Hand-over after the visit to a small maker of research robots. He sells through dealers to university labs and science centres, about 80 arms a year.

He wants a seven-axis robot arm with torque sensing in every joint, carrying a foam sword, so that students can program it to fence with visitors. The same arm must do ordinary lab work once the sword is off.

What he needs:
- Payload 7 kg at the tool face with the arm straight out, all day.
- At least 750 mm from shoulder to tool face. Every joint reaches 100°/s. Twisting joints turn at least ±150°, bending joints ±100°.
- The soft blade reaches at least 500 mm out from the tool axis, and always goes back on pointing the same way. If its tip is pushed with 20 N, the arm must feel it and give way.
- No cable or hose outside the arm between foot and tool. Visitors' swords would catch it.
- 25 kg at most, with sword and everything that fixes the arm to the table.
- Indoors, IP20.
- The emergency stop meets ISO 13849-1 category 3. The arm must not sag when power goes, must not need to move at switch-on, and a trapped person can be freed without drive power.
- A dealer can replace a failed joint in his own workshop, without a test rig.

What it must fit:
- Tool face to ISO 9409-1-50-4-M6.
- His steel tables, with four M8 threads on a 280 mm square.
- His control cabinet, which gives 48 V at 16 A mean and 25 A peak, and 24 V for everything else.

He aims at a works cost of 30,000 euros an arm, with tooling paid back over the first three years. Processes and suppliers are open.

**Design reasoning**

## What 7 kg at full stretch asks of the shoulder

I set the shoulder-to-tool length at 200 + 200 + 200 + 190 + 78 = 868 mm. The payload then puts 7 × 9.81 × 0.868 = 60 N m on axis 2. A size 25 strain wave gear is rated at 108 N m mean, which leaves 48 N m for the arm's own weight. My estimate lands just under that, so every gram beyond the shoulder counts.

The other cases are the gear's 176 N m peak, in bending and torque together, and the 20 N push on the blade's tip.

## Where the drives and the cable go

| Choice | Taken | Alternative | Why it loses |
|---|---|---|---|
| Drives | one in each joint | motors in the foot, with belts | belts would have to cross roll joints that turn ±170° |
| Reduction | hollow strain wave gear | direct drive | the 85 mm motor gives 1.4 N m; axis 2 needs 77 times that |
| Harness | through the joints | hose outside | needs 178 mm of slack each way round a 120 mm arm, and catches swords |
| Links 1 to 4 | one shape, used four times | a shape for each | four patterns and four drilling jigs |
| Wrist | two smaller drives in one ball | the arm's own drives | even without boards each reaches 64 mm ahead of its joint and 59 mm behind; every 10 mm of extra length costs axis 2 another 0.7 N m |

Roll and bend alternate. Links 1 to 4 each turn from a roll face into a bending face 200 mm away.

## Seven joints from two sizes of cartridge

Each drive is a cartridge of encoders, brake, motor, gear, output bearing and torque sensor. Those of axes 1 to 5 carry their boards too; the wrist's boards stand beside its drives in the ball. Motor torque below is the joint's rated torque over ratio and an assumed 70% efficiency.

| Axes | Rated / peak, N m | Ratio | Motor needs / gives, N m | Motor speed | Brake at output |
|---|---|---|---|---|---|
| 1, 2 | 108 / 176 | 160 | 0.96 / 1.4 | 2,930 rpm | 240 N m |
| 3, 4 | 67 / 100 | 160 | 0.60 / 0.75 | 3,410 rpm | 240 N m |
| 5 | 48 / 100 | 100 | 0.69 / 0.75 | 3,400 rpm | 150 N m |
| 6, 7 | 24 / 38 | 160 | 0.21 / 0.25 | 4,910 rpm | 48 N m |

At the elbow the payload asks 7 × 9.81 × 0.468 = 32 N m, and at axis 6 it asks 5.4 N m.

In axes 1 to 5 the peak bending loads the crossed roller bearing with 2 × 176 / 0.088 = 4.0 kN against 10 kN. Axes 1 and 2 together at peak torque and full speed draw 2 × 176 × 1.92 / 0.7 / 48 = 20 A before the losses of motors and bridges. Those have to be worked out, and must fit in the 5 A left of the cabinet's 25 A. The controller keeps the sum of all seven under that.

The torque sensor sits after the gear, so gear friction does not hide a touch. It is a wheel of four spokes with eight strain gauges. A 20 N push on the blade's tip gives up to 20 × 0.586 = 11.7 N m at axis 7.

## Joints that a dealer can open

In axes 1 to 5 the links slide over the cartridge from both ends. Radial M4 screws hold them, 23 at a roll face and 21 at a bending face, where the link's throat bars the key from two places. At 3.4 kN of preload, of which 0.5 kN draws the rim home, each holds (3.4 − 0.5) × 0.15 = 435 N by friction. The worst screw should see about 300 N, an estimate still to be tested. A thin band hides the heads.

A dowel clocks each side of the cartridge to its link, and the control board that comes with it stores its zero. A new cartridge therefore needs no test rig. In the wrist, the control board is changed with its drive. Absolute encoders on motor and output mean that nothing moves at switch-on.

## How each piece is made at 80 arms a year

The cost aim rules out milled links: a 120 × 160 × 260 mm billet weighs 13 kg for a shell with 3.5 mm walls. Die casting fails on shape, because the hollow turns through a right angle and leans out past its own mouth, so no rigid core can be drawn. Sand casting round a core suits both shape and volume.

| Pieces | Material | Process | What it asks of the shape |
|---|---|---|---|
| Foot, links, wrist link, ball halves | A356 | sand cast, milled | walls mostly 3.3 to 4 mm; only faces that meet other pieces machined |
| Housings, output rings, drums, gear flanges, sensor wheels and cups, tool flange | 7075-T6 | turned, drilled; the sensors' spokes milled | seats that must run true in one chucking |
| Motor cans, rotor hubs, cable tubes, collar, saddle | 6061-T6 | turned; the saddle's top milled round its stop | cans and hubs the same; tubes cut from drawn stock |
| Motor shafts | 42CrMo4 | turned, ground | seats ground in one holding |
| Mounting plate, clamp halves | 6061-T6 | milled | flat stock |
| Wrist bracket, ball stay | 7075-T6 | milled | |
| Domes | ABS | injection moulded | drafted snap hooks; 320 a year from one mould |
| Bands, board carrier, shield spacers | 5052-H32 | laser cut, bands rolled | one thickness each |
| Clamp plates; encoder shields | C45; DC01 | laser cut | flat |
| Guard | spring steel | laser cut, rolled | constant strip |
| Sensor covers | PA12 | nylon powder printed | no mould |
| Grease washers and seals; insulators | NBR; PET | laser cut | flat |
| Boards | FR4 | etched, reflowed | round, open in the middle |
| Sword rod; blade | beech; foam | sawn; cut | plain lengths |

The mounting plate is aluminium because of the mass limit. At 350 × 350 × 18 mm it weighs 5.95 kg; in steel it would weigh 17 kg and take the whole to 34 kg.

Motors, gears, bearings, brakes, encoders, gauges, the other seals and connectors are bought.

## A harness that twists instead of looping

Four power cores, one signal cable and two fibres lie loose in lined tubes through the joints. A grommet at one drive and a clip at the next hold them, 295 mm apart for axes 1 to 4. That gives 170° / 0.295 m = 576° a metre. Axes 5 and 6 share 415 mm, so 290° / 0.415 m = 699° a metre. I specify lines for 900°.

## Stopping, holding and letting go

Two stop loops pass through separate relays on every control board. When either opens, the motors ramp down and spring-applied brakes close while the bridges still hold; then 48 V is cut. A release key feeds the brakes alone, to free a joint without drive power.

## The sword

A saddle bolts to the tool face, and a 6 mm dowel in the face's pin hole fixes the saddle's direction. Two clamps hold an 18 mm beech rod. Two of the saddle's screws lie under them, so the rod comes out whenever the saddle does. The clamps alone would take it either way round, and a blade refitted backwards would swing where the student's program does not expect it. So a fixed stop, 20 mm wide, stands on the saddle's rim behind the rear clamp, hollowed to let the screw under that clamp pass. The rod's underside lies 22 − 9 = 13 mm above the tool face and the stop rises to 22 mm, so it bars the lower half of the rod's path. The butt is sawn flush with the clamp, 0.5 mm short of the stop, and only that end fits there. At 20 N on the tip the rod sees 20 × 558 / 573 = 19 MPa, of the 100 or so that beech bears. The foam ends 586 mm from the tool axis.

## Building and servicing it

Build goes upward from the foot: cartridge, screws, next link, screws, with the harness threaded at mid travel. Windows under the snap-on domes give access to the boards of axes 2 and 4. The wrist's ball opens with two screws at any angle of axis 7. To change a joint, the dealer takes off the arm beyond it.

## Check against the brief

| Target | Verdict |
|---|---|
| 7 kg at full stretch | to be tested; on estimated masses axis 2 sees just under its rated 108 N m. Its load must be worked out from weighed pieces; above 108 N m it needs a larger gear |
| Reach 750 mm | met, 868 mm |
| 100°/s | met by rating, 110°/s at the slowest joints |
| ±150° and ±100° | met, ±170° and ±120° |
| Blade reaches 500 mm | met, 586 mm |
| Sword always points the same way | met; the saddle is dowelled, and its stop bars a rod that is turned round |
| Gives way at 20 N | to be tested; a push along the blade gives axis 7 no torque, so what the other joints feel has to be worked out |
| No outside cable | met, all lines run inside from the foot's socket to the ball |
| 25 kg | not shown, 22.5 kg estimated; if the weighed pieces exceed 25 kg, the mounting plate must be lightened |
| IP20 | to be tested |
| Category 3 stop | two monitored channels in the arm; to be assessed together with the cabinet's safety relay |
| No sag, no start-up move, release | provided; to be tested |
| Joint change without a rig | provided; to be tried at a dealer |
| Tool face, table | met: four M6 and a 6 mm pin hole on a 50 mm circle; four 9 mm holes for M8 on a 280 mm square |
| Cabinet's 16 A mean, 25 A peak | to be tested; the controller must limit the sum of all seven motors |
| 30,000 euros | not costed, nor is the tooling's payback over 240 arms; both need quotes before release; served by sand casting, one link shape, and shared cartridges |

Weak spots still open:
- Axis 2 has no reserve. A load whose centre lies beyond the tool face must be lighter than 7 kg; the buyer has yet to be asked whether that serves him.
- Travel is limited by software only, and an overrun would overtwist the harness. Fixed end stops must be added.
- The cartridges' radial threads leave only 1.2 mm to the output ring's bore at the drill's point, so the drawing must limit the drill's depth.
- The sword clamp is 2 mm thick at its crown and bends before anything else there. It must be thickened to bear its screws' preload.
- There is no fan, so the wrist's heat must leave through its bracket and shell. How warm it runs all day has to be worked out.

design.py (build123d, millimetres) builds the pieces and their assembly, and ends with product, the parts list, where each made piece names the folder of its shop programs. Its other words: bodies: what moves as one, the first standing still; joins: how the copies of a body hold; joints: a tree, each at 0 in the pose drawn; couples: gears, screws, belts and cables; cables: drawn only; order: each copy with the way it comes from, and how far; show: about six seconds of the product at work; stands: false if it is held, hung or bolted down; mounted: what a wall, door or bench holds; yearly: how many are made in a year; spec: the ratings, loads, sizes and flows of such a product; drives: what moves each axis; tools: tool points with their payload; unit: two parts of one bought reducer or screw. Part 1 of 4:

FILE: design.py
"""Seven-axis lightweight arm with a torque sensor in every joint, carrying a foam sword."""
import cmath
import math
from collections import defaultdict, namedtuple

from build123d import *


# Axes
FOOT_H, LINK_L, WRIST_LINK_L, FLANGE_AT = 110.5, 200, 190, 78
POSE = (14, 19, 32, 49, -12, 60, 49)
TRAVEL = (170, 120, 170, 120, 170, 120, 170)
SPEED = (110, 110, 128, 128, 204, 184, 184)
RATED = (108, 108, 67, 67, 48, 24, 24)
PEAK = (176, 176, 100, 100, 100, 38, 38)
RATIO = (160, 160, 160, 160, 100, 160, 160)

# Fits, on the radius. They are taken on the shaft, or in the bore where the shaft is a bought part or a drawn tube
SLIP, GLUE, PRESS, BEARING_FIT = 0.03, 0.03, 0.02, 0.005
HUB_PRESS = 0.035  # aluminium on steel, still tight when the motor is hot
TUBE_PRESS = 0.015  # a thin aluminium tube in its hub
BOND = 0.012  # a bearing's outer ring, a brake's hub or a code ring that slides on, or is held by retaining compound
PILOT = 0.005  # H5/h5: the six spigots and seats that centre a gear's cup in its circular spline, 0.03 at worst and 0.012 as a rule
LEAD, BREAK = 0.5, 0.3  # lead-in chamfer, broken edge
RELIEF_W, RELIEF_D = 0.8, 0.2  # the groove at a roller bearing's shoulder; it takes out the tool's fillet, so that the shim lies flat
PITCH = {2: 0.4, 2.5: 0.45, 3: 0.5, 4: 0.7, 5: 0.8, 6: 1}
CLEAR = {2: 2.3, 2.5: 2.8, 3: 3.4, 4: 4.5, 5: 5.5, 6: 6.6, 8: 9}
CAP_HEAD = {2: (3.8, 2, 1.5), 2.5: (4.5, 2.5, 2), 3: (5.5, 3, 2.5), 4: (7, 4, 3), 5: (8.5, 5, 4), 6: (10, 6, 5)}  # ISO 4762: diameter, height, key
SUNK_HEAD, SINK_D = 6.72, 6.8  # ISO 10642 M3 and its countersink
BUTTON_HEAD = (7.6, 2.2, 2.5)  # ISO 7380 M4: diameter, height, key
PIN_GRIP = 0.02  # a dowel's hole is reamed so much under size
DRILL_POINT = 140

# A set of holes: size, places, height of their mouths, the way these face (1 up, -1 down, 0 outward), depth, and a counterbore or countersink
Holes = namedtuple("Holes", "d spots z way depth kind blind head", defaults=("drill", False, ()))


def polar(r, angle):
    return r * math.cos(math.radians(angle)), r * math.sin(math.radians(angle))


def circle(r, count, start=0):
    return [polar(r, start + 360 * k / count) for k in range(count)]


def corners(x, y):
    return [(x, y), (-x, y), (-x, -y), (x, -y)]


def relieved(outline, r, z):
    """An outline with the relief groove in its corner at r and z, where the seat rises from the shoulder."""
    k = outline.index((r, z))
    seat_first = outline[k - 1][0] == r
    floor = r - math.copysign(RELIEF_D, outline[(k + 1) % len(outline) if seat_first else k - 1][0] - r)
    groove = [(r, z + RELIEF_W), (floor, z + RELIEF_W), (floor, z)]
    return [*outline[:k], *groove[::1 if seat_first else -1], *outline[k + 1:]]


# Skin. A row is a section through the link: y and z of its throat, y and z of its back, half its width, how far it is egg-shaped and how full
LINK_ROWS = [
    (-60, 9, 60, 9, 60, 0, 0), (-60, 32, 61, 32, 60, 0, 0), (-57, 57, 66, 56, 58, 0, 0), (-43, 81, 75, 80, 54, 0, 0),
    (-21, 100, 85, 104, 50, 0, 0), (-3, 115, 94, 130, 50, 0, 0), (8, 126, 104, 160, 53, 0, 0), (13, 133, 115, 193, 56, 0, 0),
    (14, 136, 111, 227, 58, 0, 0), (13, 138.5, 86, 254, 59, 0, 0), (11, 140, 47, 260, 60, 0, 0), (9, 140, 9, 260, 60, 0, 0)]
WRIST_ROWS = [
    (-60, 9, 60, 9, 60, 0, 0), (-60, 40, 60, 36, 59.5, 0, 0), (-51, 67.5, 65, 64, 56.5, 0, 0), (-32.5, 81.5, 72.5, 92.5, 53, 0, 0.07),
    (-10, 88.5, 80, 119, 50.5, 0.09, 0.11), (9.5, 93.5, 84.5, 143, 49, 0.14, 0.05), (27, 101, 86, 166, 49, 0.1, -0.04),
    (38, 108.5, 86, 190, 48, -0.04, -0.13), (45.5, 115, 83, 212.5, 47, -0.13, -0.08), (52.5, 124.5, 72.5, 228.5, 47.5, -0.04, 0.04),
    (57, 135, 61, 238.5, 49.5, 0.02, 0.03), (54.5, 137.5, 52, 244.5, 53.5, 0, 0), (44, 131.5, 44, 248.5, 58.5, 0, 0)]
ARM_R, CAP_Y = 60, 44
WALL, WRIST_WALL, SHELL = 3.5, 3.3, 2.2  # of the links, of the wrist link and of the domes

# The rim at each joint face of a casting: a rebate for the band, a seat for the drive, 23 radial screws and a clocking pin
# The screws are M4 button heads of grade 10.9 on milled flats, and take 3 N m. With a friction of 0.15 throughout, that is 3.4 kN; 0.5 of it draws the rim onto its seat,
# and the rest holds 440 N each. 176 N m of bending about the seat's shoulder with 176 N m of torque asks 245 N of the worst of 23, and 300 N of the worst of 21
RIM_R, RIM_GAP, RIM_L = 59, 0.3, 9
SEAT_R, SEAT_L, LAND_R, LAND_L = 55, 9.7, 54.3, 13
RIM_ROW, RIM_PLACES, PIN_D, NOTCH_W, NOTCH_L = 5, 24, 3, 3.1, 7
RIM_FLAT, POCKET_W, POCKET_CORNER = RIM_R - BUTTON_HEAD[1], 10.6, 1.5
RIM_HOLES = Holes(CLEAR[4], circle(RIM_FLAT, RIM_PLACES)[1:], RIM_ROW, 0, RIM_FLAT - SEAT_R + 0.5)
BAND_W, BAND_T, BAND_GAP, TAPE_W = 17.4, 0.6, 0.4, 8
BAND_SCREW_AT, BAND_SEAM_AT = 7.5, 1.5
# A band's seam lies on the link's back, and on the foot beside the box. At a bending joint the link's throat bars the key from two places, which stay empty
Rim = namedtuple("Rim", "holes band_turn")
FOOT_RIM, ROLL_RIM, PITCH_RIM = Rim(RIM_HOLES, -75), Rim(RIM_HOLES, 0), Rim(RIM_HOLES._replace(spots=RIM_HOLES.spots[1:-1]), 180)
BAND_TAP = Holes(2, [polar(RIM_R, BAND_SCREW_AT)], RIM_ROW, 0, RIM_R - SEAT_R + 0.5, "tap")
ROLL_END = Location(Plane((0, 0, 0), x_dir=(0, 1, 0), z_dir=(0, 0, 1)))
PITCH_END = Location(Plane((0, 0, LINK_L), x_dir=(0, 0, -1), z_dir=(0, 1, 0)))
FLIP = Rot(180, 0, 0)

# Dome, and the window under it that its hooks catch in
DOME_TILT = 24
DOME_FACE = Plane((0, 72.5, 201.5), x_dir=(1, 0, 0), z_dir=(0, *polar(1, DOME_TILT)))
WINDOW_R, WINDOW_RUN, LEDGE_T, LIP_T, LIP_W = 45, 18, 5, 2.5, 1.2
HOOK_W, HOOK_T, HOOK_BARB, HOOK_NOSE, HOOK_PLAY, HOOK_ANGLES = 10, 1.3, 0.8, 2.6, 0.2, (45, 135, 225, 315)
HOOK_CATCH, HOOK_DRAFT = HOOK_PLAY - LIP_T - 0.03, 1  # the barbs lean at 45 degrees, so a blade in the notch lifts the dome with about 20 N
PRY_NOTCH = (10, 1.5)  # width and height

# Foot and mounting plate
PLATE_W, PLATE_T, PLATE_BOLTS_AT = 350, 18, 140
BOLT_D, BOLT_L, WASHER_T = 8, 30, 1.6  # the bolts reach 10 into the steel table
FOOT_R, FOOT_T, FOOT_WAIST, FOOT_ROOT, FOOT_WALL = 75, 10, (62, 55), (65.5, 13), 4
FOOT_SPOTS = circle(69.5, 6)[1:]
FOOT_HOLES = Holes(CLEAR[5], FOOT_SPOTS, 3 * FOOT_T, 1, 3 * FOOT_T, head=(9, 2.5 * FOOT_T))
PLATE_TAPS = Holes(5, FOOT_SPOTS, PLATE_T, 1, 12.5, "tap", True)
PLATE_HOLES = Holes(CLEAR[BOLT_D], corners(PLATE_BOLTS_AT, PLATE_BOLTS_AT), PLATE_T, 1, PLATE_T)
FOOT_PIN_D, FOOT_PIN_L, FOOT_PIN_SPOTS = 4, 12, circle(68, 2, 90)
PLATE_PINS = Holes(FOOT_PIN_D - PIN_GRIP, FOOT_PIN_SPOTS, PLATE_T, 1, FOOT_PIN_L / 2, "ream", True)
FOOT_PINS = Holes(FOOT_PIN_D + 0.05, FOOT_PIN_SPOTS, 0, -1, FOOT_PIN_L / 2 + 0.5, "ream", True)
BOX_W, BOX_X, BOX_TOP, BOX_EDGE, BOX_BLEND, BOX_FRONT, BOX_DRAFT = 96, 92, 61, 4, 2.5, 8, 1.5
BOX_FACE = Location(Plane((BOX_X, 0, 33), x_dir=(0, 1, 0), z_dir=(1, 0, 0)))
BOX_WINDOW = (52, 38, 6)  # width, height, corner
BOX_TAPS = Holes(3, corners(40, 17), 0, 1, BOX_FRONT, "tap")
SOCKET_W, SOCKET_H, SOCKET_L, SOCKET_FLANGE, SEAL_T, HOOD_L, GLAND_L, SUPPLY_D = 72, 50, 27, (90, 4), 3, 58, 18, 14

# The encoders of a drive, back from its brake: an aluminium spacer, a steel shield against the coil's field, the motor's ring and head, a second shield,
# and the output's ring and heads. That ring is the smaller, and its heads reach in under the shield
READER, READER_GAP, READER_HOLES, READER_SEAT, READER_NOSE = (9, 16, 3.5), 0.5, (4.5, 5.5), 1.8, 2
READERS_AT, W_READERS_AT = (270, 90), (0, 180)  # two opposite heads read each output ring; their mean is free of any shift of the ring to the side
SHIELD_T, SHIELD_LAP, CODE_W, TUBE_STEP = 1, (5, 1.5), 2.5, 0.5  # a shield laps the motor's ring so far, in the arm and in the wrist
MOTOR_HEAD_AT = 2 * SHIELD_T
OUTPUT_HEAD_AT = MOTOR_HEAD_AT + READER[2] + SHIELD_T
MOTOR_RING_AT, OUTPUT_RING_AT = (head + (READER[2] - CODE_W) / 2 for head in (MOTOR_HEAD_AT, OUTPUT_HEAD_AT))

# Drive of axes 1 to 5, about its joint face with the output toward +z
FACE_GAP = 0.5
ROLLER, ROLLER_Z = (80, 96, 8), 10  # crossed roller bearing: bore, outside, width
# A shim under each ring, picked to the ring's measured width, lifts it by the nip into the piece that is screwed down on it
ROLLER_SHIM, NIP = 0.2, 0.02
BALL_BEARING, FRONT_BEARING_Z, REAR_BEARING_Z = (20, 32, 7), 4, -34.3  # 6804-2RS
SHAFT_SEAL, SHAFT_SEAL_Z = (20, 26, 4), 12
ROLLER_IN, ROLLER_OUT, ROLLER_TOP, SHOULDER = ROLLER[0] / 2, ROLLER[1] / 2, ROLLER_Z + ROLLER[2], ROLLER_Z - ROLLER_SHIM + NIP
JOURNAL_R, RACE_R = BALL_BEARING[0] / 2, BALL_BEARING[1] / 2
GEAR_R, GEAR_PILOT, SPLINE_Z, SPLINE_TOP, FLANGE_R, FLANGE_SEAT = 42.5, 34, ROLLER_TOP, 26, 39, 7
CUP_R, BOSS_Z, SHIM_T, PLATE_Z = 31.5, 40, 0.15, 38
WHEEL_R, WHEEL_Z, WHEEL_TOP, WHEEL_PILOT = 44.5, 44, 51, 10
WHEEL_WINDOWS = (20, 36, 9, 3.5)  # hub radius, rim radius, spoke width, corner
RING_R, RING_TOP, DRUM_R, DRUM_FLANGE_TOP = 54, 20, 46, 23
CAN_PILOT, CAN_FLANGE_Z, STACK_Z, CAN_FLOOR, CAN_BACK, BOSS_R, BOSS_END = 45, -12.7, -22.5, -29, -34, 19, -37
SHAFT_BORE, SHAFT_END_R, SHAFT_MID_R, HUB_STOP = 8, 9.5, 11.5, -12
TAIL_Z, TAIL_FLAT = BOSS_END - 0.5, 0.6  # the brake's hub and the motor's code ring slide onto the shaft's tail, whose flat drives the hub
BRAKE_R, BRAKE_BACK, TUBE_R, TUBE_WALL, SLEEVE_WALL, CODE_R = 28, -49, 7, 1, 0.25, 14
SPRING_H, SPRING_SET, SPRING_BITE = 1.6, 0.9, 0.3  # a wave spring as fitted, how much higher it is free, and how far it is drawn into its bearing
Motor = namedtuple("Motor", "r stack length gap_r bore_r lead_r")
LARGE_MOTOR, SMALL_MOTOR, WRIST_MOTOR = Motor(42.5, 13, 24, 31.5, 25.5, 33), Motor(35, 10, 20, 25.5, 20, 31), Motor(25, 8, 15, 17.5, 13, 21.6)
AIR_GAP, MOTOR_RIM, MOTOR_SLOTS, MOTOR_POLES, LEAD_AT = 0.6, 2.2, 18, 20, 90

GREASE_WASHER = (30.6, 38, PLATE_Z - 1, PLATE_Z)  # radii and heights; its inner edge hugs the gear's cup
LIP_SEAL = (3, 5.5, 4.9)  # V-14A: section, free width, fitted width

# The screws of gear, hub, rim and drum are of grade 12.9; each of those circles passes on 300 N m or more by friction
GEAR_SPOTS, HUB_SPOTS, RIM_SPOTS = circle(37, 16), circle(15, 8, 22.5), circle(40.3, 12)
DRUM_SPOTS, CAN_SPOTS, BRAKE_SPOTS, POST_SPOTS = circle(51, 12, 15), circle(50, 6, 7.5), circle(24.5, 3), circle(24.5, 3, 60)
FLANGE_SPOTS, AMPLIFIER_SPOTS = circle(36.5, 4, 11.25), circle(11.5, 2)


def radial_taps(z):
    return Holes(4, circle(SEAT_R, RIM_PLACES)[1:], z, 0, 6.8, "tap", True), Holes(PIN_D - PIN_GRIP, [(SEAT_R, 0)], z, 0, 5.5, "ream", True)


# Outlines of turned pieces are (radius, height), or (radius, height, chamfer)
HOUSING = [
    (GEAR_PILOT, ROLLER_TOP, LEAD), (ROLLER_IN - PILOT, ROLLER_TOP, LEAD), (ROLLER_IN - PILOT, SHOULDER), (43, SHOULDER, BREAK), (43, 8), (44.5, 8, BREAK), (44.5, -FACE_GAP),
    (SEAT_R - SLIP, -FACE_GAP, BREAK), (SEAT_R - SLIP, -SEAT_L, BREAK), (CAN_PILOT, -SEAT_L, LEAD), (CAN_PILOT, -6.5), (41.5, -6.5, BREAK), (41.5, -3),
    (FLANGE_R, -3, LEAD), (FLANGE_R, FLANGE_SEAT), (GEAR_PILOT, FLANGE_SEAT, LEAD)]
HOUSING_HOLES = [
    Holes(3, GEAR_SPOTS, ROLLER_TOP, 1, 6.8, "tap", True), Holes(3, CAN_SPOTS, -SEAT_L, -1, 6, "tap", True), Holes(2.5, FLANGE_SPOTS, FLANGE_SEAT, -1, 5.8, "tap", True),
    *radial_taps(-RIM_ROW)]
OUTPUT_RING = [
    (ROLLER_OUT + PILOT, RING_TOP, LEAD), (RING_R, RING_TOP, BREAK), (RING_R, SEAT_L), (SEAT_R - SLIP, SEAT_L, BREAK), (SEAT_R - SLIP, FACE_GAP, BREAK),
    (45, FACE_GAP, BREAK), (45, SHOULDER, BREAK), (ROLLER_OUT + PILOT, SHOULDER)]
INNER_RELIEF, OUTER_RELIEF = (ROLLER_IN - PILOT, SHOULDER), (ROLLER_OUT + PILOT, SHOULDER)
OUTPUT_RING_HOLES = [Holes(3, DRUM_SPOTS, RING_TOP, 1, 6, "tap", True), *radial_taps(RIM_ROW)]
# The gear flange parts the gear's grease from the motor, and carries the shaft seal and the front bearing
SEAL_R, SEAL_TOP, FRONT_BEARING_TOP = SHAFT_SEAL[1] / 2, SHAFT_SEAL_Z + SHAFT_SEAL[2], FRONT_BEARING_Z + BALL_BEARING[2]
GEAR_FLANGE = [
    (JOURNAL_R + 1, SEAL_TOP + 1, BREAK), (15.5, SEAL_TOP + 1, LEAD), (15.5, 13), (BOSS_R, 13, LEAD), (BOSS_R, FLANGE_SEAT), (FLANGE_R - PILOT, FLANGE_SEAT, LEAD),
    (FLANGE_R - PILOT, FRONT_BEARING_Z, BREAK), (RACE_R + BOND, FRONT_BEARING_Z, LEAD), (RACE_R + BOND, FRONT_BEARING_TOP), (SEAL_R, FRONT_BEARING_TOP, LEAD), (SEAL_R, SEAL_TOP),
    (JOURNAL_R + 1, SEAL_TOP)]
GEAR_FLANGE_HOLES = [Holes(CLEAR[2.5], FLANGE_SPOTS, FRONT_BEARING_Z, -1, FLANGE_SEAT - FRONT_BEARING_Z)]
DRUM = [
    (WHEEL_R, WHEEL_Z + 2, BREAK), (DRUM_R, WHEEL_Z + 2, BREAK), (DRUM_R, DRUM_FLANGE_TOP), (RING_R, DRUM_FLANGE_TOP, BREAK), (RING_R, RING_TOP, BREAK),
    (ROLLER_OUT, RING_TOP), (ROLLER_OUT, ROLLER_TOP, LEAD), (WHEEL_R, ROLLER_TOP, BREAK), (WHEEL_R, PLATE_Z), (36, PLATE_Z, BREAK),
    (36, WHEEL_Z, BREAK), (WHEEL_R, WHEEL_Z)]
DRUM_HOLES = [Holes(CLEAR[3], DRUM_SPOTS, RING_TOP, -1, DRUM_FLANGE_TOP - RING_TOP), Holes(4, RIM_SPOTS, WHEEL_Z, 1, WHEEL_Z - PLATE_Z, "tap")]
WHEEL = [
    (TUBE_R + GLUE, WHEEL_TOP, BREAK), (WHEEL_R - PILOT, WHEEL_TOP, LEAD), (WHEEL_R - PILOT, WHEEL_Z, LEAD), (WHEEL_PILOT - PILOT, WHEEL_Z),
    (WHEEL_PILOT - PILOT, WHEEL_Z - 3, LEAD), (TUBE_R + GLUE, WHEEL_Z - 3, BREAK)]
WHEEL_HOLES = [
    Holes(CLEAR[4], RIM_SPOTS, WHEEL_TOP, 1, WHEEL_TOP - WHEEL_Z), Holes(4, HUB_SPOTS, WHEEL_TOP, 1, WHEEL_TOP - WHEEL_Z, "tap"),
    Holes(2, AMPLIFIER_SPOTS, WHEEL_TOP, 1, 4.2, "tap", True)]
CLAMP_PLATE = (19.5, 8)  # outer and inner radius
TAIL_END = BRAKE_BACK - MOTOR_RING_AT - CODE_W
SHAFT = [
    (SHAFT_BORE, SPLINE_TOP, BREAK), (SHAFT_END_R + PRESS, SPLINE_TOP, BREAK), (SHAFT_END_R + PRESS, SPLINE_Z + 0.3), (JOURNAL_R + BEARING_FIT, SPLINE_Z + 0.3, 0.2),
    (JOURNAL_R + BEARING_FIT, FRONT_BEARING_Z), (SHAFT_MID_R + HUB_PRESS, FRONT_BEARING_Z, BREAK), (SHAFT_MID_R + HUB_PRESS, HUB_STOP), (13, HUB_STOP, BREAK), (13, HUB_STOP - 2, BREAK),
    (SHAFT_MID_R, HUB_STOP - 2), (SHAFT_MID_R, REAR_BEARING_Z + BALL_BEARING[2], BREAK), (JOURNAL_R + BEARING_FIT, REAR_BEARING_Z + BALL_BEARING[2]),
    (JOURNAL_R + BEARING_FIT, TAIL_Z, 0.2), (SHAFT_END_R - BOND, TAIL_Z), (SHAFT_END_R - BOND, TAIL_END, BREAK), (SHAFT_BORE, TAIL_END, BREAK)]


def hub_outline(motor):
    low, r = STACK_Z - 2, motor.bore_r - GLUE
    return [(SHAFT_MID_R, -1, LEAD), (14.5, -1, BREAK), (14.5, -7.5), (r, -7.5, LEAD), (r, low), (r + 1.5, low, BREAK), (r + 1.5, low - 1.2, BREAK),
            (r - 2, low - 1.2, BREAK), (r - 2, HUB_STOP), (SHAFT_MID_R, HUB_STOP, LEAD)]


def can_outline(motor):
    bore, spring = motor.r + GLUE, REAR_BEARING_Z - SPRING_H
    mouth = [(bore, -SEAT_L, LEAD), (43.5, -SEAT_L), (43.5, -7, BREAK)] if bore < 40 else [(bore, -7, LEAD)]
    return [*mouth, (CAN_PILOT - SLIP, -7, LEAD), (CAN_PILOT - SLIP, -SEAT_L), (RING_R, -SEAT_L, BREAK), (RING_R, CAN_FLANGE_Z, BREAK), (motor.r + 2, CAN_FLANGE_Z),
            (motor.r + 2, CAN_FLOOR - 2.5, 1), (BRAKE_R, CAN_FLOOR - 2.5), (BRAKE_R, CAN_BACK, BREAK), (BOSS_R - SLIP, CAN_BACK), (BOSS_R - SLIP, BOSS_END, LEAD),
            (13, BOSS_END, BREAK), (13, spring), (RACE_R + BOND, spring), (RACE_R + BOND, CAN_FLOOR, LEAD), (motor.r - 1.2, CAN_FLOOR), (motor.r - 1.2, STACK_Z), (bore, STACK_Z)]


def can_holes(motor):
    return [Holes(CLEAR[3], CAN_SPOTS, CAN_FLANGE_Z, -1, -SEAT_L - CAN_FLANGE_Z), Holes(3, BRAKE_SPOTS, CAN_BACK, -1, CAN_FLOOR - CAN_BACK, "tap"),
            Holes(4.5, [polar(motor.lead_r, LEAD_AT)], CAN_FLOOR - 2.5, -1, 2.5)]


# Drive of axes 6 and 7, about the face of its sensor with the output toward +z
W_ROLLER, W_ROLLER_Z = (60, 71, 5), -24.5
W_BALL_BEARING, W_FRONT_BEARING_Z, W_REAR_BEARING_Z = (15, 21, 4), -23.7, -41  # 6702-2RS
W_ROLLER_IN, W_ROLLER_OUT, W_ROLLER_TOP, W_SHOULDER = W_ROLLER[0] / 2, W_ROLLER[1] / 2, W_ROLLER_Z + W_ROLLER[2], W_ROLLER_Z - ROLLER_SHIM + NIP
W_JOURNAL_R, W_RACE_R = W_BALL_BEARING[0] / 2, W_BALL_BEARING[1] / 2
W_GEAR_R, W_SPLINE_Z, W_SPLINE_TOP = 30.5, -18, -12
W_CUP_R, W_BOSS_Z, W_PLATE_Z, W_HUB_Z = 25.4, -7, -8.5, -4
W_WHEEL_R, W_RIM_Z, W_WASHER_SEAT, W_WINDOWS = 33, -5.5, -10.5, (14, 23, 5.5, 2)
W_SPIGOT_R, W_SPIGOT_L = 30, 3.5  # centres the tool flange
W_RING_R, W_RING_Z, W_RING_TOP, W_FLANGE_TOP, W_MOUNT_R, W_MOUNT_BACK, W_MOUNT_Z = 41, -26.5, -18.5, -15, 50, -23, -19.8
W_STACK_Z, W_FOOT_R, W_FOOT_Z, W_FLOOR, W_BACK, W_PILOT, W_BOSS_R, W_BOSS_END = -32.7, 31, -36.5, -37.2, -40.2, 25, 12.5, -43.2
W_SHAFT_BORE, W_SHAFT_END_R, W_BRAKE_R, W_BRAKE_BACK, W_TUBE_R, W_TUBE_END_R, W_CODE_R, W_SPRING_H = 6, 7, 18, -49.5, 5.5, 5.4, 10, 1.2
W_GEAR_CIRCLE, W_CUP_CIRCLE, W_MOUNT_CIRCLE, W_GEAR_SINK = 27.8, 38.2, 46, (4.1, 2.2)
W_GEAR_SPOTS, W_HUB_SPOTS, W_CUP_SPOTS = circle(W_GEAR_CIRCLE, 12, 15), circle(10, 8, 22.5), circle(W_CUP_CIRCLE, 8)
W_FOOT_SPOTS = [polar(27.5, 270 + side * turn) for side in (1, -1) for turn in (30, 60, 120)]
W_FOOT_PIN, W_BRAKE_SPOTS, W_MOUNT_SPOTS, TOOL_SPOTS, TOOL_PIN = [(0, -27.5)], circle(15.5, 3, 60), circle(W_MOUNT_CIRCLE, 8, 22.5), circle(27.3, 8, 22.5), [(-27.3, 0)]
W_GEAR_PIN, W_GEAR_PIN_D, W_GEAR_PIN_L = [(W_GEAR_CIRCLE, 0)], 2, 8  # clocks the circular spline to gear flange and housing
W_MOUNT_PIN = [(W_MOUNT_CIRCLE, 0)]  # clocks the output of axis 6 to its link
W_TAIL_Z, W_TAIL_FLAT, W_TAIL_END = W_BOSS_END - 0.5, 0.4, W_BRAKE_BACK - MOTOR_RING_AT - CODE_W
W_LEAD_AT, W_PIN_D, W_PIN_L = -30, 2.5, 6
# The grease washer also backs the circular spline, which can ride 0.5 before its screws are in
W_GREASE_WASHER, W_LIP_SEAL = (24.75, 30.8, W_WASHER_SEAT - 1, W_WASHER_SEAT), (2, 3.3, 2.9)
W_BEARING_SEAL = (W_FOOT_R - 0.2, 36, W_RING_Z - 1, W_RING_Z)  # closes the open roller bearing; its inner edge runs on the housing

W_STATOR_BORE = WRIST_MOTOR.r + GLUE
W_HOUSING = [
    (W_STATOR_BORE, W_ROLLER_TOP, BREAK), (W_ROLLER_IN - PILOT, W_ROLLER_TOP, BREAK), (W_ROLLER_IN - PILOT, W_SHOULDER), (32, W_SHOULDER, BREAK), (32, W_RING_Z + 0.2, BREAK),
    (W_FOOT_R, W_RING_Z + 0.2), (W_FOOT_R, W_FOOT_Z, LEAD), (W_PILOT - SLIP, W_FOOT_Z), (W_PILOT - SLIP, W_BACK, LEAD), (W_BOSS_R - SLIP, W_BACK),
    (W_BOSS_R - SLIP, W_BOSS_END, BREAK), (8.5, W_BOSS_END), (8.5, W_REAR_BEARING_Z - W_SPRING_H), (W_RACE_R + BOND, W_REAR_BEARING_Z - W_SPRING_H),
    (W_RACE_R + BOND, W_FLOOR, BREAK), (23.4, W_FLOOR), (23.4, W_STACK_Z), (W_STATOR_BORE, W_STACK_Z)]
W_HOUSING_HOLES = [
    Holes(CLEAR[2], W_GEAR_SPOTS, W_FOOT_Z, -1, W_ROLLER_TOP - W_FOOT_Z, head=W_GEAR_SINK), Holes(2.5, W_FOOT_SPOTS, W_FOOT_Z, -1, 4.8, "tap", True),
    Holes(W_PIN_D - PIN_GRIP, W_FOOT_PIN, W_FOOT_Z, -1, W_PIN_L / 2, "ream", True), Holes(2, W_BRAKE_SPOTS, W_BACK, -1, W_FLOOR - W_BACK, "tap"),
    Holes(3, [polar(WRIST_MOTOR.lead_r, W_LEAD_AT)], W_BACK, -1, W_FLOOR - W_BACK), Holes(W_GEAR_PIN_D + 0.05, W_GEAR_PIN, W_ROLLER_TOP, 1, 4, "ream", True)]
W_GEAR_FLANGE = [
    (W_GEAR_R + PILOT, W_SPLINE_Z + 1, 0.2), (32, W_SPLINE_Z + 1, BREAK), (32, W_ROLLER_TOP, BREAK), (W_STATOR_BORE - PILOT, W_ROLLER_TOP), (W_STATOR_BORE - PILOT, -20.5, BREAK),
    (W_BOSS_R, -20.5), (W_BOSS_R, W_FRONT_BEARING_Z, BREAK), (W_RACE_R + BOND, W_FRONT_BEARING_Z, BREAK), (W_RACE_R + BOND, W_FRONT_BEARING_Z + W_BALL_BEARING[2]),
    (9.5, W_FRONT_BEARING_Z + W_BALL_BEARING[2]), (9.5, -18.6), (26, -18.6), (26, W_SPLINE_Z), (W_GEAR_R + PILOT, W_SPLINE_Z)]
W_GEAR_FLANGE_HOLES = [
    Holes(CLEAR[2], W_GEAR_SPOTS, W_ROLLER_TOP, -1, W_SPLINE_Z - W_ROLLER_TOP), Holes(W_GEAR_PIN_D + 0.05, W_GEAR_PIN, W_ROLLER_TOP, -1, W_SPLINE_Z - W_ROLLER_TOP, "ream")]
W_SPLINE_TAPS = Holes(2, W_GEAR_SPOTS, W_SPLINE_Z, -1, W_SPLINE_TOP - W_SPLINE_Z)
W_SPLINE_PIN = Holes(W_GEAR_PIN_D - PIN_GRIP, W_GEAR_PIN, W_SPLINE_Z, -1, 3)
W_OUTPUT_RING = [
    (W_ROLLER_OUT + PILOT, W_RING_TOP, BREAK), (W_RING_R, W_RING_TOP, BREAK), (W_RING_R, W_RING_Z, BREAK), (33.5, W_RING_Z, BREAK), (33.5, W_SHOULDER),
    (W_ROLLER_OUT + PILOT, W_SHOULDER)]
W_RING_TAPS = Holes(2, W_CUP_SPOTS, W_RING_TOP, 1, 5.2, "tap", True)
W_INNER_RELIEF, W_OUTER_RELIEF = (W_ROLLER_IN - PILOT, W_SHOULDER), (W_ROLLER_OUT + PILOT, W_SHOULDER)
W_MOUNTING_RING = [
    *W_OUTPUT_RING[:2], (W_RING_R, W_MOUNT_Z), (W_MOUNT_R - SLIP, W_MOUNT_Z, BREAK), (W_MOUNT_R - SLIP, W_MOUNT_BACK, 0.2), (W_RING_R, W_MOUNT_BACK), *W_OUTPUT_RING[2:]]
W_MOUNTING_RING_HOLES = [
    W_RING_TAPS, Holes(CLEAR[3], W_MOUNT_SPOTS, W_MOUNT_BACK, -1, W_MOUNT_Z - W_MOUNT_BACK, head=(SINK_D,)),
    Holes(W_PIN_D + 0.05, W_MOUNT_PIN, W_MOUNT_Z, 1, W_MOUNT_Z - W_MOUNT_BACK, "ream")]
SENSOR_CUP = [
    (W_TUBE_END_R - TUBE_PRESS, 0, BREAK), (W_SPIGOT_R - PILOT, 0, BREAK), (W_SPIGOT_R - PILOT, -W_SPIGOT_L), (W_WHEEL_R - SLIP, -W_SPIGOT_L, BREAK),
    (W_WHEEL_R - SLIP, W_FLANGE_TOP), (W_RING_R, W_FLANGE_TOP, BREAK), (W_RING_R, W_RING_TOP, BREAK),
    (W_ROLLER_OUT, W_RING_TOP), (W_ROLLER_OUT, W_ROLLER_TOP, BREAK), (33.3, W_ROLLER_TOP), (33.3, -16.5), (31, -16.5), (31, W_WASHER_SEAT), (29.3, W_WASHER_SEAT),
    (29.3, W_RIM_Z), (25, W_RIM_Z), (25, W_HUB_Z), (W_TUBE_END_R - TUBE_PRESS, W_HUB_Z, BREAK)]
SENSOR_CUP_HOLES = [
    Holes(CLEAR[2], W_CUP_SPOTS, W_RING_TOP, -1, W_FLANGE_TOP - W_RING_TOP), Holes(2.5, W_HUB_SPOTS, 0, 1, -W_HUB_Z, "tap"), Holes(2, AMPLIFIER_SPOTS, 0, 1, -W_HUB_Z, "tap"),
    Holes(3, TOOL_SPOTS, 0, 1, -W_RIM_Z, "tap"), Holes(PIN_D - PIN_GRIP, TOOL_PIN, 0, 1, 3.5, "ream", True)]
W_CLAMP_PLATE = (13, 6)
W_ROTOR_Z = W_STACK_Z - 0.5
W_SHAFT = [
    (W_SHAFT_BORE, W_SPLINE_TOP), (W_SHAFT_END_R + PRESS, W_SPLINE_TOP, BREAK), (W_SHAFT_END_R + PRESS, W_SPLINE_Z + 0.3), (W_JOURNAL_R + BEARING_FIT, W_SPLINE_Z + 0.3, 0.2),
    (W_JOURNAL_R + BEARING_FIT, W_FRONT_BEARING_Z), (8.4, W_FRONT_BEARING_Z), (8.4, W_FRONT_BEARING_Z - 1), (WRIST_MOTOR.bore_r - GLUE, W_FRONT_BEARING_Z - 1, LEAD),
    (WRIST_MOTOR.bore_r - GLUE, W_ROTOR_Z), (14, W_ROTOR_Z), (14, W_ROTOR_Z - 1.2, BREAK), (8.4, W_ROTOR_Z - 1.2), (8.4, W_REAR_BEARING_Z + W_BALL_BEARING[2]),
    (W_JOURNAL_R + BEARING_FIT, W_REAR_BEARING_Z + W_BALL_BEARING[2]), (W_JOURNAL_R + BEARING_FIT, W_TAIL_Z, 0.2), (W_SHAFT_END_R - BOND, W_TAIL_Z),
    (W_SHAFT_END_R - BOND, W_TAIL_END, BREAK), (W_SHAFT_BORE, W_TAIL_END)]

# Gauges and boards
GAUGE = (3, 3, 0.2)
BOARD_R, BOARD_BORE, BOARD_HOLE, BOARD_T, POST_L, LONG_POST_L = 36, 9, 2.7, 1.6, 10, 12
BOARD_POST, FIRST_POST = (2.5, 5, POST_L, 6, 7), (2.5, 5, POST_L, 0, POST_L)  # standoffs: thread, flats, length, stud, depth of the inside thread
LONG_POST = (2.5, 5, LONG_POST_L, 6, 7)
AMPLIFIER_R, AMPLIFIER_BORE, AMPLIFIER_HOLE, AMPLIFIER_T = 15, 6.2, 2.2, 0.8
INSULATOR_R, INSULATOR_T = 13.8, 0.5  # under each gauge board; it keeps the board off the metal, and clear of the spokes
AMPLIFIER_TOP = INSULATOR_T + AMPLIFIER_T
# A cover stands on the gauge board of axes 1 to 6 and touches nothing else. It keeps the harness off gauges and their wires; heights are over the sensor's face
COVER_R, COVER_T, COVER_Z, COVER_FOOT, COVER_SEAT = WHEEL_WINDOWS[1], 1.2, 3, (6.4, 4.2), AMPLIFIER_TOP + 0.8
BELL_THROAT, BELL_R, BELL_TOP = TUBE_R - TUBE_WALL, 30, 13  # its bell mouth leads the harness out of the tube
W_COVER_R, W_COVER_BORE = 24, 6.5
# Sockets face outward: radius and angle of their mouth, and height of their middle above the board
CONTROL_SOCKETS = {
    "fibre in": (35, -22, 3.8), "fibre out": (35, 22, 3.8), "aux in": (35, -53, 2.2), "aux out": (35, 53, 2.2), "motor reader": (35, 78, 1.5), "output reader": (35, 94, 1.5),
    "second reader": (35, -78, 1.5), "gauge": (35, -116, 1.5), "link": (35, 124, 1.5)}
DRIVE_SOCKETS = {"power in": (33, -24, 2.4), "power out": (33, 24, 2.4), "motor": (27, -100, 2.4), "brake": (35, 80, 2.2), "link": (35, 124, 1.5)}
PEG_D, PEG_BACK, PEGS = 3, 4.6, {"power in": (-2.35, 2.35), "power out": (-2.35, 2.35), "motor": (0,)}  # these sockets stand on pegs
PLUGS = {"power": (12.9, 4.4, 8), "motor": (9.9, 4.4, 8), "fibre": (7, 5.5, 12)}  # width, height, and how far each stands out of its socket
HEADER_WALL, HEADER_L, NOSE_H, NOSE_L, NOSE_PLAY = 1.35, 9.9, 3, 5.8, 0.1  # the power and motor sockets, and the nose of their plugs
LATCH_W, LATCH_T, BARB_H, BARB_AT = 3.4, 0.7, 0.7, 3.2
GAUGE_SOCKET, GAUGE_PAD = (8.7, 90, 0.7), (13.4, 12)  # the gauge board's flat socket faces the centre; pads: radius, angle from the spoke
GRIP_FLANGE, BUNDLE_D, CLIP_W, CLIP_T, CLIP_REACH, SPLICE = (9.8, 1), 7, 6.5, 1, 8, (5, 24)

# Wrist: both drives stand on one bracket inside the ball
BALL_R, BALL_L, BALL_WALL, BALL_CUT, BALL_TOP, BALL_MOUTH, BALL_SEAM = 70, 80, 3.3, 43.5, 56, 41.5, 0.3
AXIS_6_AT, AXIS_7_AT = 66, 68
DRIVE_6 = Location(Plane((0, AXIS_6_AT, 0), x_dir=(-1, 0, 0), z_dir=(0, 1, 0)))
DRIVE_7 = Pos(0, 0, AXIS_7_AT)
CAP_END = Location(Plane((0, AXIS_6_AT, WRIST_LINK_L), x_dir=(0, 0, -1), z_dir=(0, 1, 0)))
CAP_BORE, CAP_FLOOR = 42.5, -14
CAP_TAPS = Holes(3, W_MOUNT_SPOTS, W_MOUNT_Z, -1, CAP_FLOOR - W_MOUNT_Z, "tap")
CAP_PIN = Holes(W_PIN_D - PIN_GRIP, W_MOUNT_PIN, W_MOUNT_Z, -1, W_PIN_L / 2, "ream", True)
BRACKET_Y, BRACKET_Z, BRACKET_X, BRACKET_T, BRACKET_TOE, BRACKET_CORNER, BRACKET_CUT = AXIS_6_AT + W_FOOT_Z, AXIS_7_AT + W_FOOT_Z, 36, 4, -31, 6.5, -3
BRACKET_HOLES = [Holes(CLEAR[2.5], W_FOOT_SPOTS, W_FOOT_Z, 1, BRACKET_T), Holes(W_PIN_D + 0.05, W_FOOT_PIN, W_FOOT_Z, 1, BRACKET_T, "ream")]
# Each half of the ball has a rib, whose tongue drops onto two dowels in the bracket and lies there in heat paste, to take the drives' heat to the shell.
# Two screws join the halves underneath, one of them through a stay on the bracket, so that neither can lift off its dowels.
# They go in from the left, under flush plugs in the ball's colour, and come out at any angle of axis 7 and without power
RIB_W, RIB_T, RIB_EDGE, RIB_ROOT = 54, 7, 1.4, 2.5
TONGUE_X, TONGUE_ROOT, TONGUE_T, TONGUE_BORE = 28, BRACKET_X + 1, 4, W_FOOT_R + 0.3
BALL_SPOTS, BALL_PIN_SUNK, BALL_LIFT = corners(33, 19), 5, 3.2
BALL_PINS = Holes(PIN_D - PIN_GRIP, BALL_SPOTS, BRACKET_Z, 1, BALL_PIN_SUNK, "ream", True)
STAY_T, STAY_BORE, STAY_R, STAY_CIRCLE, STAY_SPREAD, STAY_LUG, STAY_CORNER = 8, W_FOOT_R + 0.05, 40.5, 36, 51, 8, 2.2
STAY_SPOTS = [polar(STAY_CIRCLE, 270 + side * STAY_SPREAD) for side in (1, -1)]
STAY_HOLES, STAY_TAPS = Holes(CLEAR[3], STAY_SPOTS, W_FOOT_Z + STAY_T, 1, STAY_T, head=(6, 4)), Holes(3, STAY_SPOTS, W_FOOT_Z, 1, BRACKET_T, "tap")
TIE_BOSS_D, TIE_LAND, TIE_WEB_AT, TIE_HEAD_AT, TIE_SINK_D, TIE_TAP_END, TIE_PLUG_GRIP = 9, 10, 8, 22, 6, 14, 0.1
TIES = [(STAY_LUG / 2, BRACKET_Y + STAY_T / 2, -50.5), (0, 7, -57.5)]  # the faces of the right half's bosses
CARRIER_FACE = Location(Plane((0, BRACKET_CUT / 2, BRACKET_CUT / 2), x_dir=(0, -1, 1), z_dir=(0, -1, -1)))
CARRIER, CARRIER_WINDOW, CARRIER_T, STACK_SHIFT = (68, 74, 4), (26, 56, 4), 2, 5
CARRIER_SPOTS = corners(30, BRACKET_X - BRACKET_T / 2)
CARRIER_TAPS = Holes(2, CARRIER_SPOTS, 0, 1, 5, "tap", True)
CARRIER_POSTS = [(x + STACK_SHIFT, y) for x, y in POST_SPOTS]

# Collar and tool flange (ISO 9409-1-50-4-M6), about the face of the sensor of axis 7
# The flange stands on the sensor's rim, and its skirt centres it there. Its recess is 6 deep, and its floor shuts the gauge board in; the collar carries nothing
TOOL_R, TOOL_BORE, TOOL_RECESS, TOOL_FACE, TOOL_CIRCLE, TOOL_DOWEL = 31.5, 15.75, 6, FLANGE_AT - AXIS_7_AT, 25, (6, 12)
TOOL_FLOOR, SKIRT_TOP, SKIRT_L = TOOL_FACE - TOOL_RECESS - 0.8, 0.5, 3
COLLAR_Z = BALL_TOP - AXIS_7_AT + 0.4
COLLAR = [
    (TOOL_R + SLIP, 2, BREAK), (33.5, 2, BREAK), (W_RING_R, COLLAR_Z + 1), (W_RING_R, COLLAR_Z, BREAK), (38.5, COLLAR_Z), (W_WHEEL_R, -5), (W_WHEEL_R, SKIRT_TOP),
    (TOOL_R + SLIP, SKIRT_TOP, BREAK)]
TOOL_FLANGE = [
    (0, TOOL_FACE - TOOL_RECESS), (TOOL_BORE, TOOL_FACE - TOOL_RECESS), (TOOL_BORE, TOOL_FACE, LEAD), (TOOL_R, TOOL_FACE, LEAD), (TOOL_R, SKIRT_TOP),
    (W_WHEEL_R - GLUE, SKIRT_TOP, LEAD), (W_WHEEL_R - GLUE, -SKIRT_L, BREAK), (W_SPIGOT_R, -SKIRT_L, BREAK), (W_SPIGOT_R, 0), (W_WINDOWS[1] + 0.5, 0), (W_WINDOWS[1] + 0.5, 1),
    (20, 1), (20, TOOL_FLOOR), (0, TOOL_FLOOR)]
TOOL_FLANGE_HOLES = [
    Holes(CLEAR[3], TOOL_SPOTS, TOOL_FACE, 1, TOOL_FACE, head=(6, 3.3)), Holes(6, circle(TOOL_CIRCLE, 4, 45), TOOL_FACE, 1, TOOL_FACE, "tap"),
    Holes(TOOL_DOWEL[0], [(TOOL_CIRCLE, 0)], TOOL_FACE, 1, TOOL_FACE, "ream"), Holes(PIN_D + 0.05, TOOL_PIN, 0, -1, 5.5, "ream", True)]

# Sword and its holder, about the face of the tool flange, with the blade toward +x
SWORD_TURN = 135
SADDLE_T, ROD_D, ROD_Z, ROD_BUTT = 11, 18, 22, -27.5
BLADE_D, BLADE_AT, BLADE_L, TIP_L, WRAP_D, WRAP_L = 30, 56, 530, 30, 21, 25
LAP_T, LAP_COUNT = 0.25, 36  # the tape on the blade
CLAMP, CLAMP_CORNER, CLAMP_X, CLAMP_SCREW_Y, CLAMP_GAP = (12, 35), 3, 21.5, 13, 0.4
STOP_FACE, STOP_W = -28, 20  # behind the rear clamp; it rises to the rod's axis, so that the rod goes in one way round only
GUARD_W, GUARD_T, GUARD_FLAT, GUARD_R, GUARD_SWEEP, GUARD_POST_L, CORD_D, TIE_ANGLES = 12, 3, 20, 55, 52, 30, 4, (10, 36)
GUARD_POST = (4, 7, GUARD_POST_L, 8, 10)
WHITE_CURL, CURL_R = [(-15, 13.2), (-36, 13.2), (-55, -7), (-79, 2)], 12.5  # y and z of its corners
DARK_CORD_D, DARK_ARCH = 2.5, [(22, 42, -10), (44, 26, -90), (22, 12.3, -180)]  # y, z and heading
GUARD_SPOTS = [(0, CLAMP_SCREW_Y), (0, -CLAMP_SCREW_Y)]
SADDLE = [(0, SADDLE_T), (TOOL_R, SADDLE_T, LEAD), (TOOL_R, 0, LEAD), (TOOL_BORE - SLIP, 0), (TOOL_BORE - SLIP, -2.5, LEAD), (0, -2.5)]
SADDLE_HOLES = [
    Holes(CLEAR[6], circle(TOOL_CIRCLE, 4), SADDLE_T, 1, SADDLE_T, head=(10.5, 6.5)), Holes(4, corners(CLAMP_X, CLAMP_SCREW_Y), SADDLE_T, 1, SADDLE_T, "tap"),
    Holes(4, GUARD_SPOTS, SADDLE_T, 1, GUARD_POST[3] + 0.5, "tap", True),
    Holes(TOOL_DOWEL[0] - PIN_GRIP, [polar(TOOL_CIRCLE, -SWORD_TURN)], 0, -1, TOOL_DOWEL[1] / 2 + 0.5, "ream", True)]  # the pin for the flange's 6 H7 hole


def chamfered(outline):
    """The corners of an outline, each chamfer as two."""
    points = []
    for before, corner, after in zip(outline[-1:] + outline, outline, outline[1:] + outline):
        if len(corner) == 2:
            points.append(corner)
        else:
            for other in (before, after):
                share = corner[2] / math.dist(corner[:2], other[:2])
                points.append((corner[0] + (other[0] - corner[0]) * share, corner[1] + (other[1] - corner[1]) * share))
    return points


def section(outline):
    with BuildSketch(Plane.XZ) as half:
        with BuildLine():
            Polyline(*chamfered(outline), close=True)
        make_face()
    return half.sketch


def ring(inner, outer, low, high, edge=()):
    return [(inner, high, *edge), (outer, high, *edge), (outer, low, *edge), (inner, low, *edge)]


def mouths(holes, on=Location()):
    return [on * Location(Plane((x, y, holes.z), z_dir=(0, 0, holes.way) if holes.way else (x, y, 0))) for x, y in holes.spots]


def pilot(holes):
    """Diameter and depth of the drill that goes before a tap or reamer."""
    if holes.kind == "tap":
        return holes.d - PITCH[holes.d], holes.depth + 2 * PITCH[holes.d]
    return round(holes.d - 0.21, 1), holes.depth + 0.6


def drill(*patterns, on=Location()):
    """Cuts sets of holes in the piece that is being built; a blind one ends in its drill's point."""
    for holes in patterns:
        with Locations(*mouths(holes, on)):
            if len(holes.head) == 2:
                CounterBoreHole(holes.d / 2, holes.head[0] / 2, holes.head[1], holes.depth)
            elif holes.head:
                CounterSinkHole(holes.d / 2, holes.head[0] / 2, holes.depth, 90)
            else:
                Hole(holes.d / 2, holes.depth)
            if holes.blind:
                d, depth = pilot(holes)
                add(drill_point(d, depth), mode=Mode.SUBTRACT)


def drill_point(d, depth):
    with BuildPart() as point:
        revolve(section([(0, 0), (d / 2, 0), (d / 2, -depth), (0, -depth - d / 2 / math.tan(math.radians(DRILL_POINT / 2)))]), Axis.Z)
    return point.part


def blend(rows, u):
    """The section at u, on the cubic spline that the rows steer."""
    k = min(max(int(u), 0), len(rows) - 2)
    t, b, c = u - k, rows[k], rows[k + 1]
    a = rows[k - 1] if k else [2 * p - q for p, q in zip(b, c)]
    d = rows[k + 2] if k + 2 < len(rows) else [2 * q - p for p, q in zip(b, c)]
    return [((1 - t) ** 3 * p + (3 * t ** 3 - 6 * t * t + 4) * q + (3 * (t + t * t - t ** 3) + 1) * r + t ** 3 * s) / 6 for p, q, r, s in zip(a, b, c, d)]


def skin_point(rows, u, turn, wall=0):
    """A point of section u, from the throat (turn 0) to the back (pi), a wall's depth under the skin."""
    throat_y, throat_z, back_y, back_z, half, egg, full = blend(rows, u)
    c = -math.cos(turn)
    at = Vector(half * math.sin(turn) * (1 + egg * c + full * c * c), (throat_y + back_y + (back_y - throat_y) * c) / 2, (throat_z + back_z + (back_z - throat_z) * c) / 2)
    if wall:
        across = skin_point(rows, u, turn + 0.01) - skin_point(rows, u, turn - 0.01)
        along = skin_point(rows, u + 0.01, turn) - skin_point(rows, u - 0.01, turn)
        at -= across.cross(along).normalized() * wall
        at = Vector(at.X, rows[-1][0] - wall if u == len(rows) - 1 else at.Y, rows[0][1] - wall if u == 0 else at.Z)
    return at

def boot(rows, wall=0):
    """A link's body, lofted from its roll face round to its bending face; with a wall, the room inside it."""
    def arch(u):
        side = [skin_point(rows, u, math.pi * k / 12, wall) for k in range(13)]
        ways = [Vector(way * skin_point(rows, u, turn, wall).X / 0.001 * math.pi / 12, 0, 0) for way, turn in ((1, 0.001), (-1, math.pi - 0.001))]
        return Edge.make_spline(side, ways, parameters=list(range(13)), scale=False)
    arches = [arch(k / 3) for k in range(3 * len(rows) - 2)]
    flank = Shell.make_loft([Wire([edge]) for edge in arches]).face()
    return Solid(Shell([flank, flank.mirror(Plane.YZ), *(Face(Wire([edge, edge.mirror(Plane.YZ)])) for edge in (arches[0], arches[-1]))]))


def plug(r, low, high, on=Location()):
    return on * Solid.make_cylinder(r, high - low, Plane.XY.offset(low))


def rim_pockets(rim):
    with BuildSketch() as pockets:
        with Locations(*(Pos(x, y) * Rot(0, 0, math.degrees(math.atan2(y, x))) for x, y in rim.holes.spots)):
            RectangleRounded(POCKET_W / 2, POCKET_W, POCKET_CORNER, align=(Align.MIN, Align.CENTER))
    return pockets.sketch


def finish_rim(end, rim):
    """Seat, clocking notch, and the screws' pockets and holes at a joint face of the casting that is being built."""
    add(plug(SEAT_R, 0, SEAT_L, end), mode=Mode.SUBTRACT)
    add(plug(LAND_R, 0, LAND_L + 1, end), mode=Mode.SUBTRACT)
    add(end * Solid.make_cone(SEAT_R + LEAD + RIM_GAP, SEAT_R, LEAD + RIM_GAP), mode=Mode.SUBTRACT)
    with Locations(end * Pos(RIM_R, 0, 0)):
        Box(2 * RIM_L, NOTCH_W, 2 * NOTCH_L, mode=Mode.SUBTRACT)
    extrude(end * rim_pockets(rim), amount=RIM_L, mode=Mode.SUBTRACT)
    drill(rim.holes, on=end)
    drill(BAND_TAP, on=end * Rot(0, 0, rim.band_turn))


def window(grown=0):
    with BuildSketch(DOME_FACE) as opening:
        SlotCenterToCenter(WINDOW_RUN, 2 * (WINDOW_R + grown), rotation=90)
    return opening.sketch


def link_room():
    with BuildPart() as room:
        add(boot(LINK_ROWS, WALL))
        split(bisect_by=DOME_FACE.offset(-LEDGE_T), keep=Keep.BOTTOM)
        for end in (ROLL_END, PITCH_END):
            add(plug(ARM_R - 1, 0, LAND_L, end), mode=Mode.SUBTRACT)
    return room.part


def make_link():
    with BuildPart() as link:
        add(boot(LINK_ROWS))
        split(bisect_by=DOME_FACE, keep=Keep.BOTTOM)
        for end in (ROLL_END, PITCH_END):
            add(plug(RIM_R, RIM_GAP, RIM_L, end))
        add(link_room(), mode=Mode.SUBTRACT)
        extrude(window(), amount=-LEDGE_T - 1, mode=Mode.SUBTRACT)
        extrude(Pos(DOME_FACE.z_dir * -LIP_T) * window(LIP_W), amount=LIP_T - LEDGE_T - 1, mode=Mode.SUBTRACT)  # the lip that the dome's hooks catch under
        finish_rim(ROLL_END, ROLL_RIM)
        finish_rim(PITCH_END, PITCH_RIM)
    return link.part


HOOK_SPOTS = [DOME_FACE.location * Pos(0, math.copysign(WINDOW_RUN / 2, 180 - angle)) * Rot(0, 0, angle) for angle in HOOK_ANGLES]


def hook():
    """A drafted finger with a notch that the window's lip lies in."""
    r, tip, lean = WINDOW_R - HOOK_PLAY, HOOK_CATCH - HOOK_NOSE, WINDOW_R * math.tan(math.radians(HOOK_DRAFT))
    with BuildPart() as finger:
        revolve(section([(r - HOOK_T - lean, WINDOW_R), (r + HOOK_BARB + lean, WINDOW_R), (r + HOOK_BARB, 0), (r, 0), (r, HOOK_CATCH),
                         (r + HOOK_BARB, HOOK_CATCH - HOOK_BARB), (r + HOOK_BARB, HOOK_CATCH - HOOK_BARB - 0.3), (r - 0.4, tip), (r - HOOK_T, tip)]), Axis.Z)
        with BuildSketch(Plane.YZ):
            Polygon((HOOK_W / 2, tip), (HOOK_W / 2 + lean, WINDOW_R), (-HOOK_W / 2 - lean, WINDOW_R), (-HOOK_W / 2, tip), align=None)
        extrude(amount=ARM_R, mode=Mode.INTERSECT)
    return finger.part


def dome_room():
    return boot(LINK_ROWS, SHELL).cut(*(spot * hook() for spot in HOOK_SPOTS))


def pry_notch():
    width, height = PRY_NOTCH
    with BuildPart() as notch:
        with BuildSketch(Plane(DOME_FACE.location * Plane.XZ.location)):
            Trapezoid(width + 2 * height, 2 * height, 65)
        extrude(amount=-2 * ARM_R)
    return notch.part


def make_dome():
    hollow, tips = dome_room(), [spot * split(hook(), Plane.XY, Keep.BOTTOM) for spot in HOOK_SPOTS]
    with BuildPart() as dome:
        add(boot(LINK_ROWS))
        split(bisect_by=DOME_FACE, keep=Keep.TOP)
        add(hollow, mode=Mode.SUBTRACT)
        add(tips)
        add(pry_notch(), mode=Mode.SUBTRACT)
    return dome.part


def wrist_link_room():
    with BuildPart() as room:
        add(boot(WRIST_ROWS, WRIST_WALL))
        add(plug(ARM_R - 1, 0, LAND_L, ROLL_END), mode=Mode.SUBTRACT)
        add(plug(ARM_R + 5, -AXIS_6_AT, CAP_FLOOR, CAP_END), mode=Mode.SUBTRACT)
    return room.part


def make_wrist_link():
    with BuildPart() as link:
        add(boot(WRIST_ROWS))
        add(plug(RIM_R, RIM_GAP, RIM_L, ROLL_END))
        add(wrist_link_room(), mode=Mode.SUBTRACT)
        finish_rim(ROLL_END, ROLL_RIM)
        add(plug(W_MOUNT_R, W_RING_Z, W_MOUNT_Z, CAP_END), mode=Mode.SUBTRACT)
        add(plug(CAP_BORE, W_RING_Z, CAP_FLOOR + 2.5, CAP_END), mode=Mode.SUBTRACT)
        drill(CAP_TAPS, CAP_PIN, on=CAP_END)
    return link.part


def foot_body(wall=0, top=FOOT_H - RIM_L, bottom=0):
    """The flared column with its flange; with a wall, the room inside it."""
    waist, root = (FOOT_WAIST[0] - wall, FOOT_WAIST[1]), (FOOT_ROOT[0] - wall, FOOT_ROOT[1])
    with BuildPart() as body:
        with BuildSketch(Plane.XZ):
            with BuildLine():
                ThreePointArc((ARM_R - wall, top), waist, root)
                if wall:
                    Polyline(root, (root[0], bottom), (0, bottom), (0, top), (ARM_R - wall, top))
                else:
                    edge = FOOT_R - FOOT_T / 2
                    RadiusArc(root, (root[0] + root[1] - FOOT_T, FOOT_T), FOOT_T - root[1] - 0.3)
                    Line((root[0] + root[1] - FOOT_T, FOOT_T), (edge, FOOT_T))
                    RadiusArc((edge, FOOT_T), (FOOT_R, FOOT_T / 2), FOOT_T / 2)
                    Polyline((FOOT_R, FOOT_T / 2), (FOOT_R - 1, 0), (0, 0), (0, top), (ARM_R, top))
            make_face()
        revolve(axis=Axis.Z)
    return body.part


def foot_box(front=BOX_X, wall=0):
    with BuildPart() as box:
        with BuildSketch(Plane.YZ.offset(BOX_W / 4)) as outline:
            with Locations((0, FOOT_T / 2 + wall)):
                Trapezoid(BOX_W - 2 * wall, BOX_TOP - FOOT_T / 2 - 2 * wall, 90 - BOX_DRAFT, align=(Align.CENTER, Align.MIN))
            fillet(outline.vertices().group_by(Axis.Y)[-1], BOX_EDGE)
        extrude(amount=front - BOX_W / 4)
    return box.part


def foot_outside(front=BOX_X):
    """Column and box, blended where they meet above the flange."""
    parts = [foot_body(), foot_box(front)]
    with BuildPart() as outside:
        for part in parts:
            add(part.split(Plane.XY.offset(FOOT_ROOT[1])))
        fillet(outside.edges(Select.NEW).filter_by(lambda edge: edge.bounding_box().max.Z > 2 * FOOT_T), BOX_BLEND)
        add(parts)
    return outside.part


FOOT_END = Pos(0, 0, FOOT_H) * FLIP


def make_foot():
    with BuildPart() as foot:
        add(foot_outside())
        add(plug(RIM_R, RIM_GAP, RIM_L, FOOT_END))
        add(foot_body(FOOT_WALL, FOOT_H - LAND_L), mode=Mode.SUBTRACT)
        add(foot_box(BOX_X - BOX_FRONT, FOOT_WALL), mode=Mode.SUBTRACT)
        finish_rim(FOOT_END, FOOT_RIM)
        with BuildSketch(BOX_FACE):
            RectangleRounded(*BOX_WINDOW)
        extrude(amount=-BOX_FRONT, mode=Mode.SUBTRACT)
        drill(BOX_TAPS, on=BOX_FACE)
        drill(FOOT_HOLES, FOOT_PINS)
    return foot.part


def make_mounting_plate():
    with BuildPart() as plate:
        with BuildSketch():
            Rectangle(PLATE_W, PLATE_W)
        extrude(amount=PLATE_T)
        chamfer(plate.edges().group_by(Axis.Z)[-1], LEAD)
        drill(PLATE_HOLES, PLATE_TAPS, PLATE_PINS)
    return plate.part


def make_band():
    """About the joint face, on the frame of the drive."""
    with BuildPart() as band:
        revolve(section(ring(ARM_R - BAND_T, ARM_R, -BAND_W / 2, BAND_W / 2)), Axis.Z)
        with Locations(Rot(0, 0, -BAND_SEAM_AT) * Pos(ARM_R, 0, 0)):
            Box(4 * BAND_T, BAND_GAP, BAND_W, mode=Mode.SUBTRACT)
        drill(Holes(CLEAR[2], [polar(ARM_R, BAND_SCREW_AT)], RIM_ROW, 0, 2 * BAND_T), on=FLIP)
    return band.part


def make_band_tape():
    with BuildPart() as tape:
        revolve(section(ring(RIM_R, ARM_R - BAND_T, -RIM_GAP - TAPE_W, -RIM_GAP)), Axis.Z)
        drill(Holes(CLEAR[2], [polar(ARM_R, BAND_SCREW_AT)], RIM_ROW, 0, 2 * BAND_T), on=FLIP)
    return tape.part
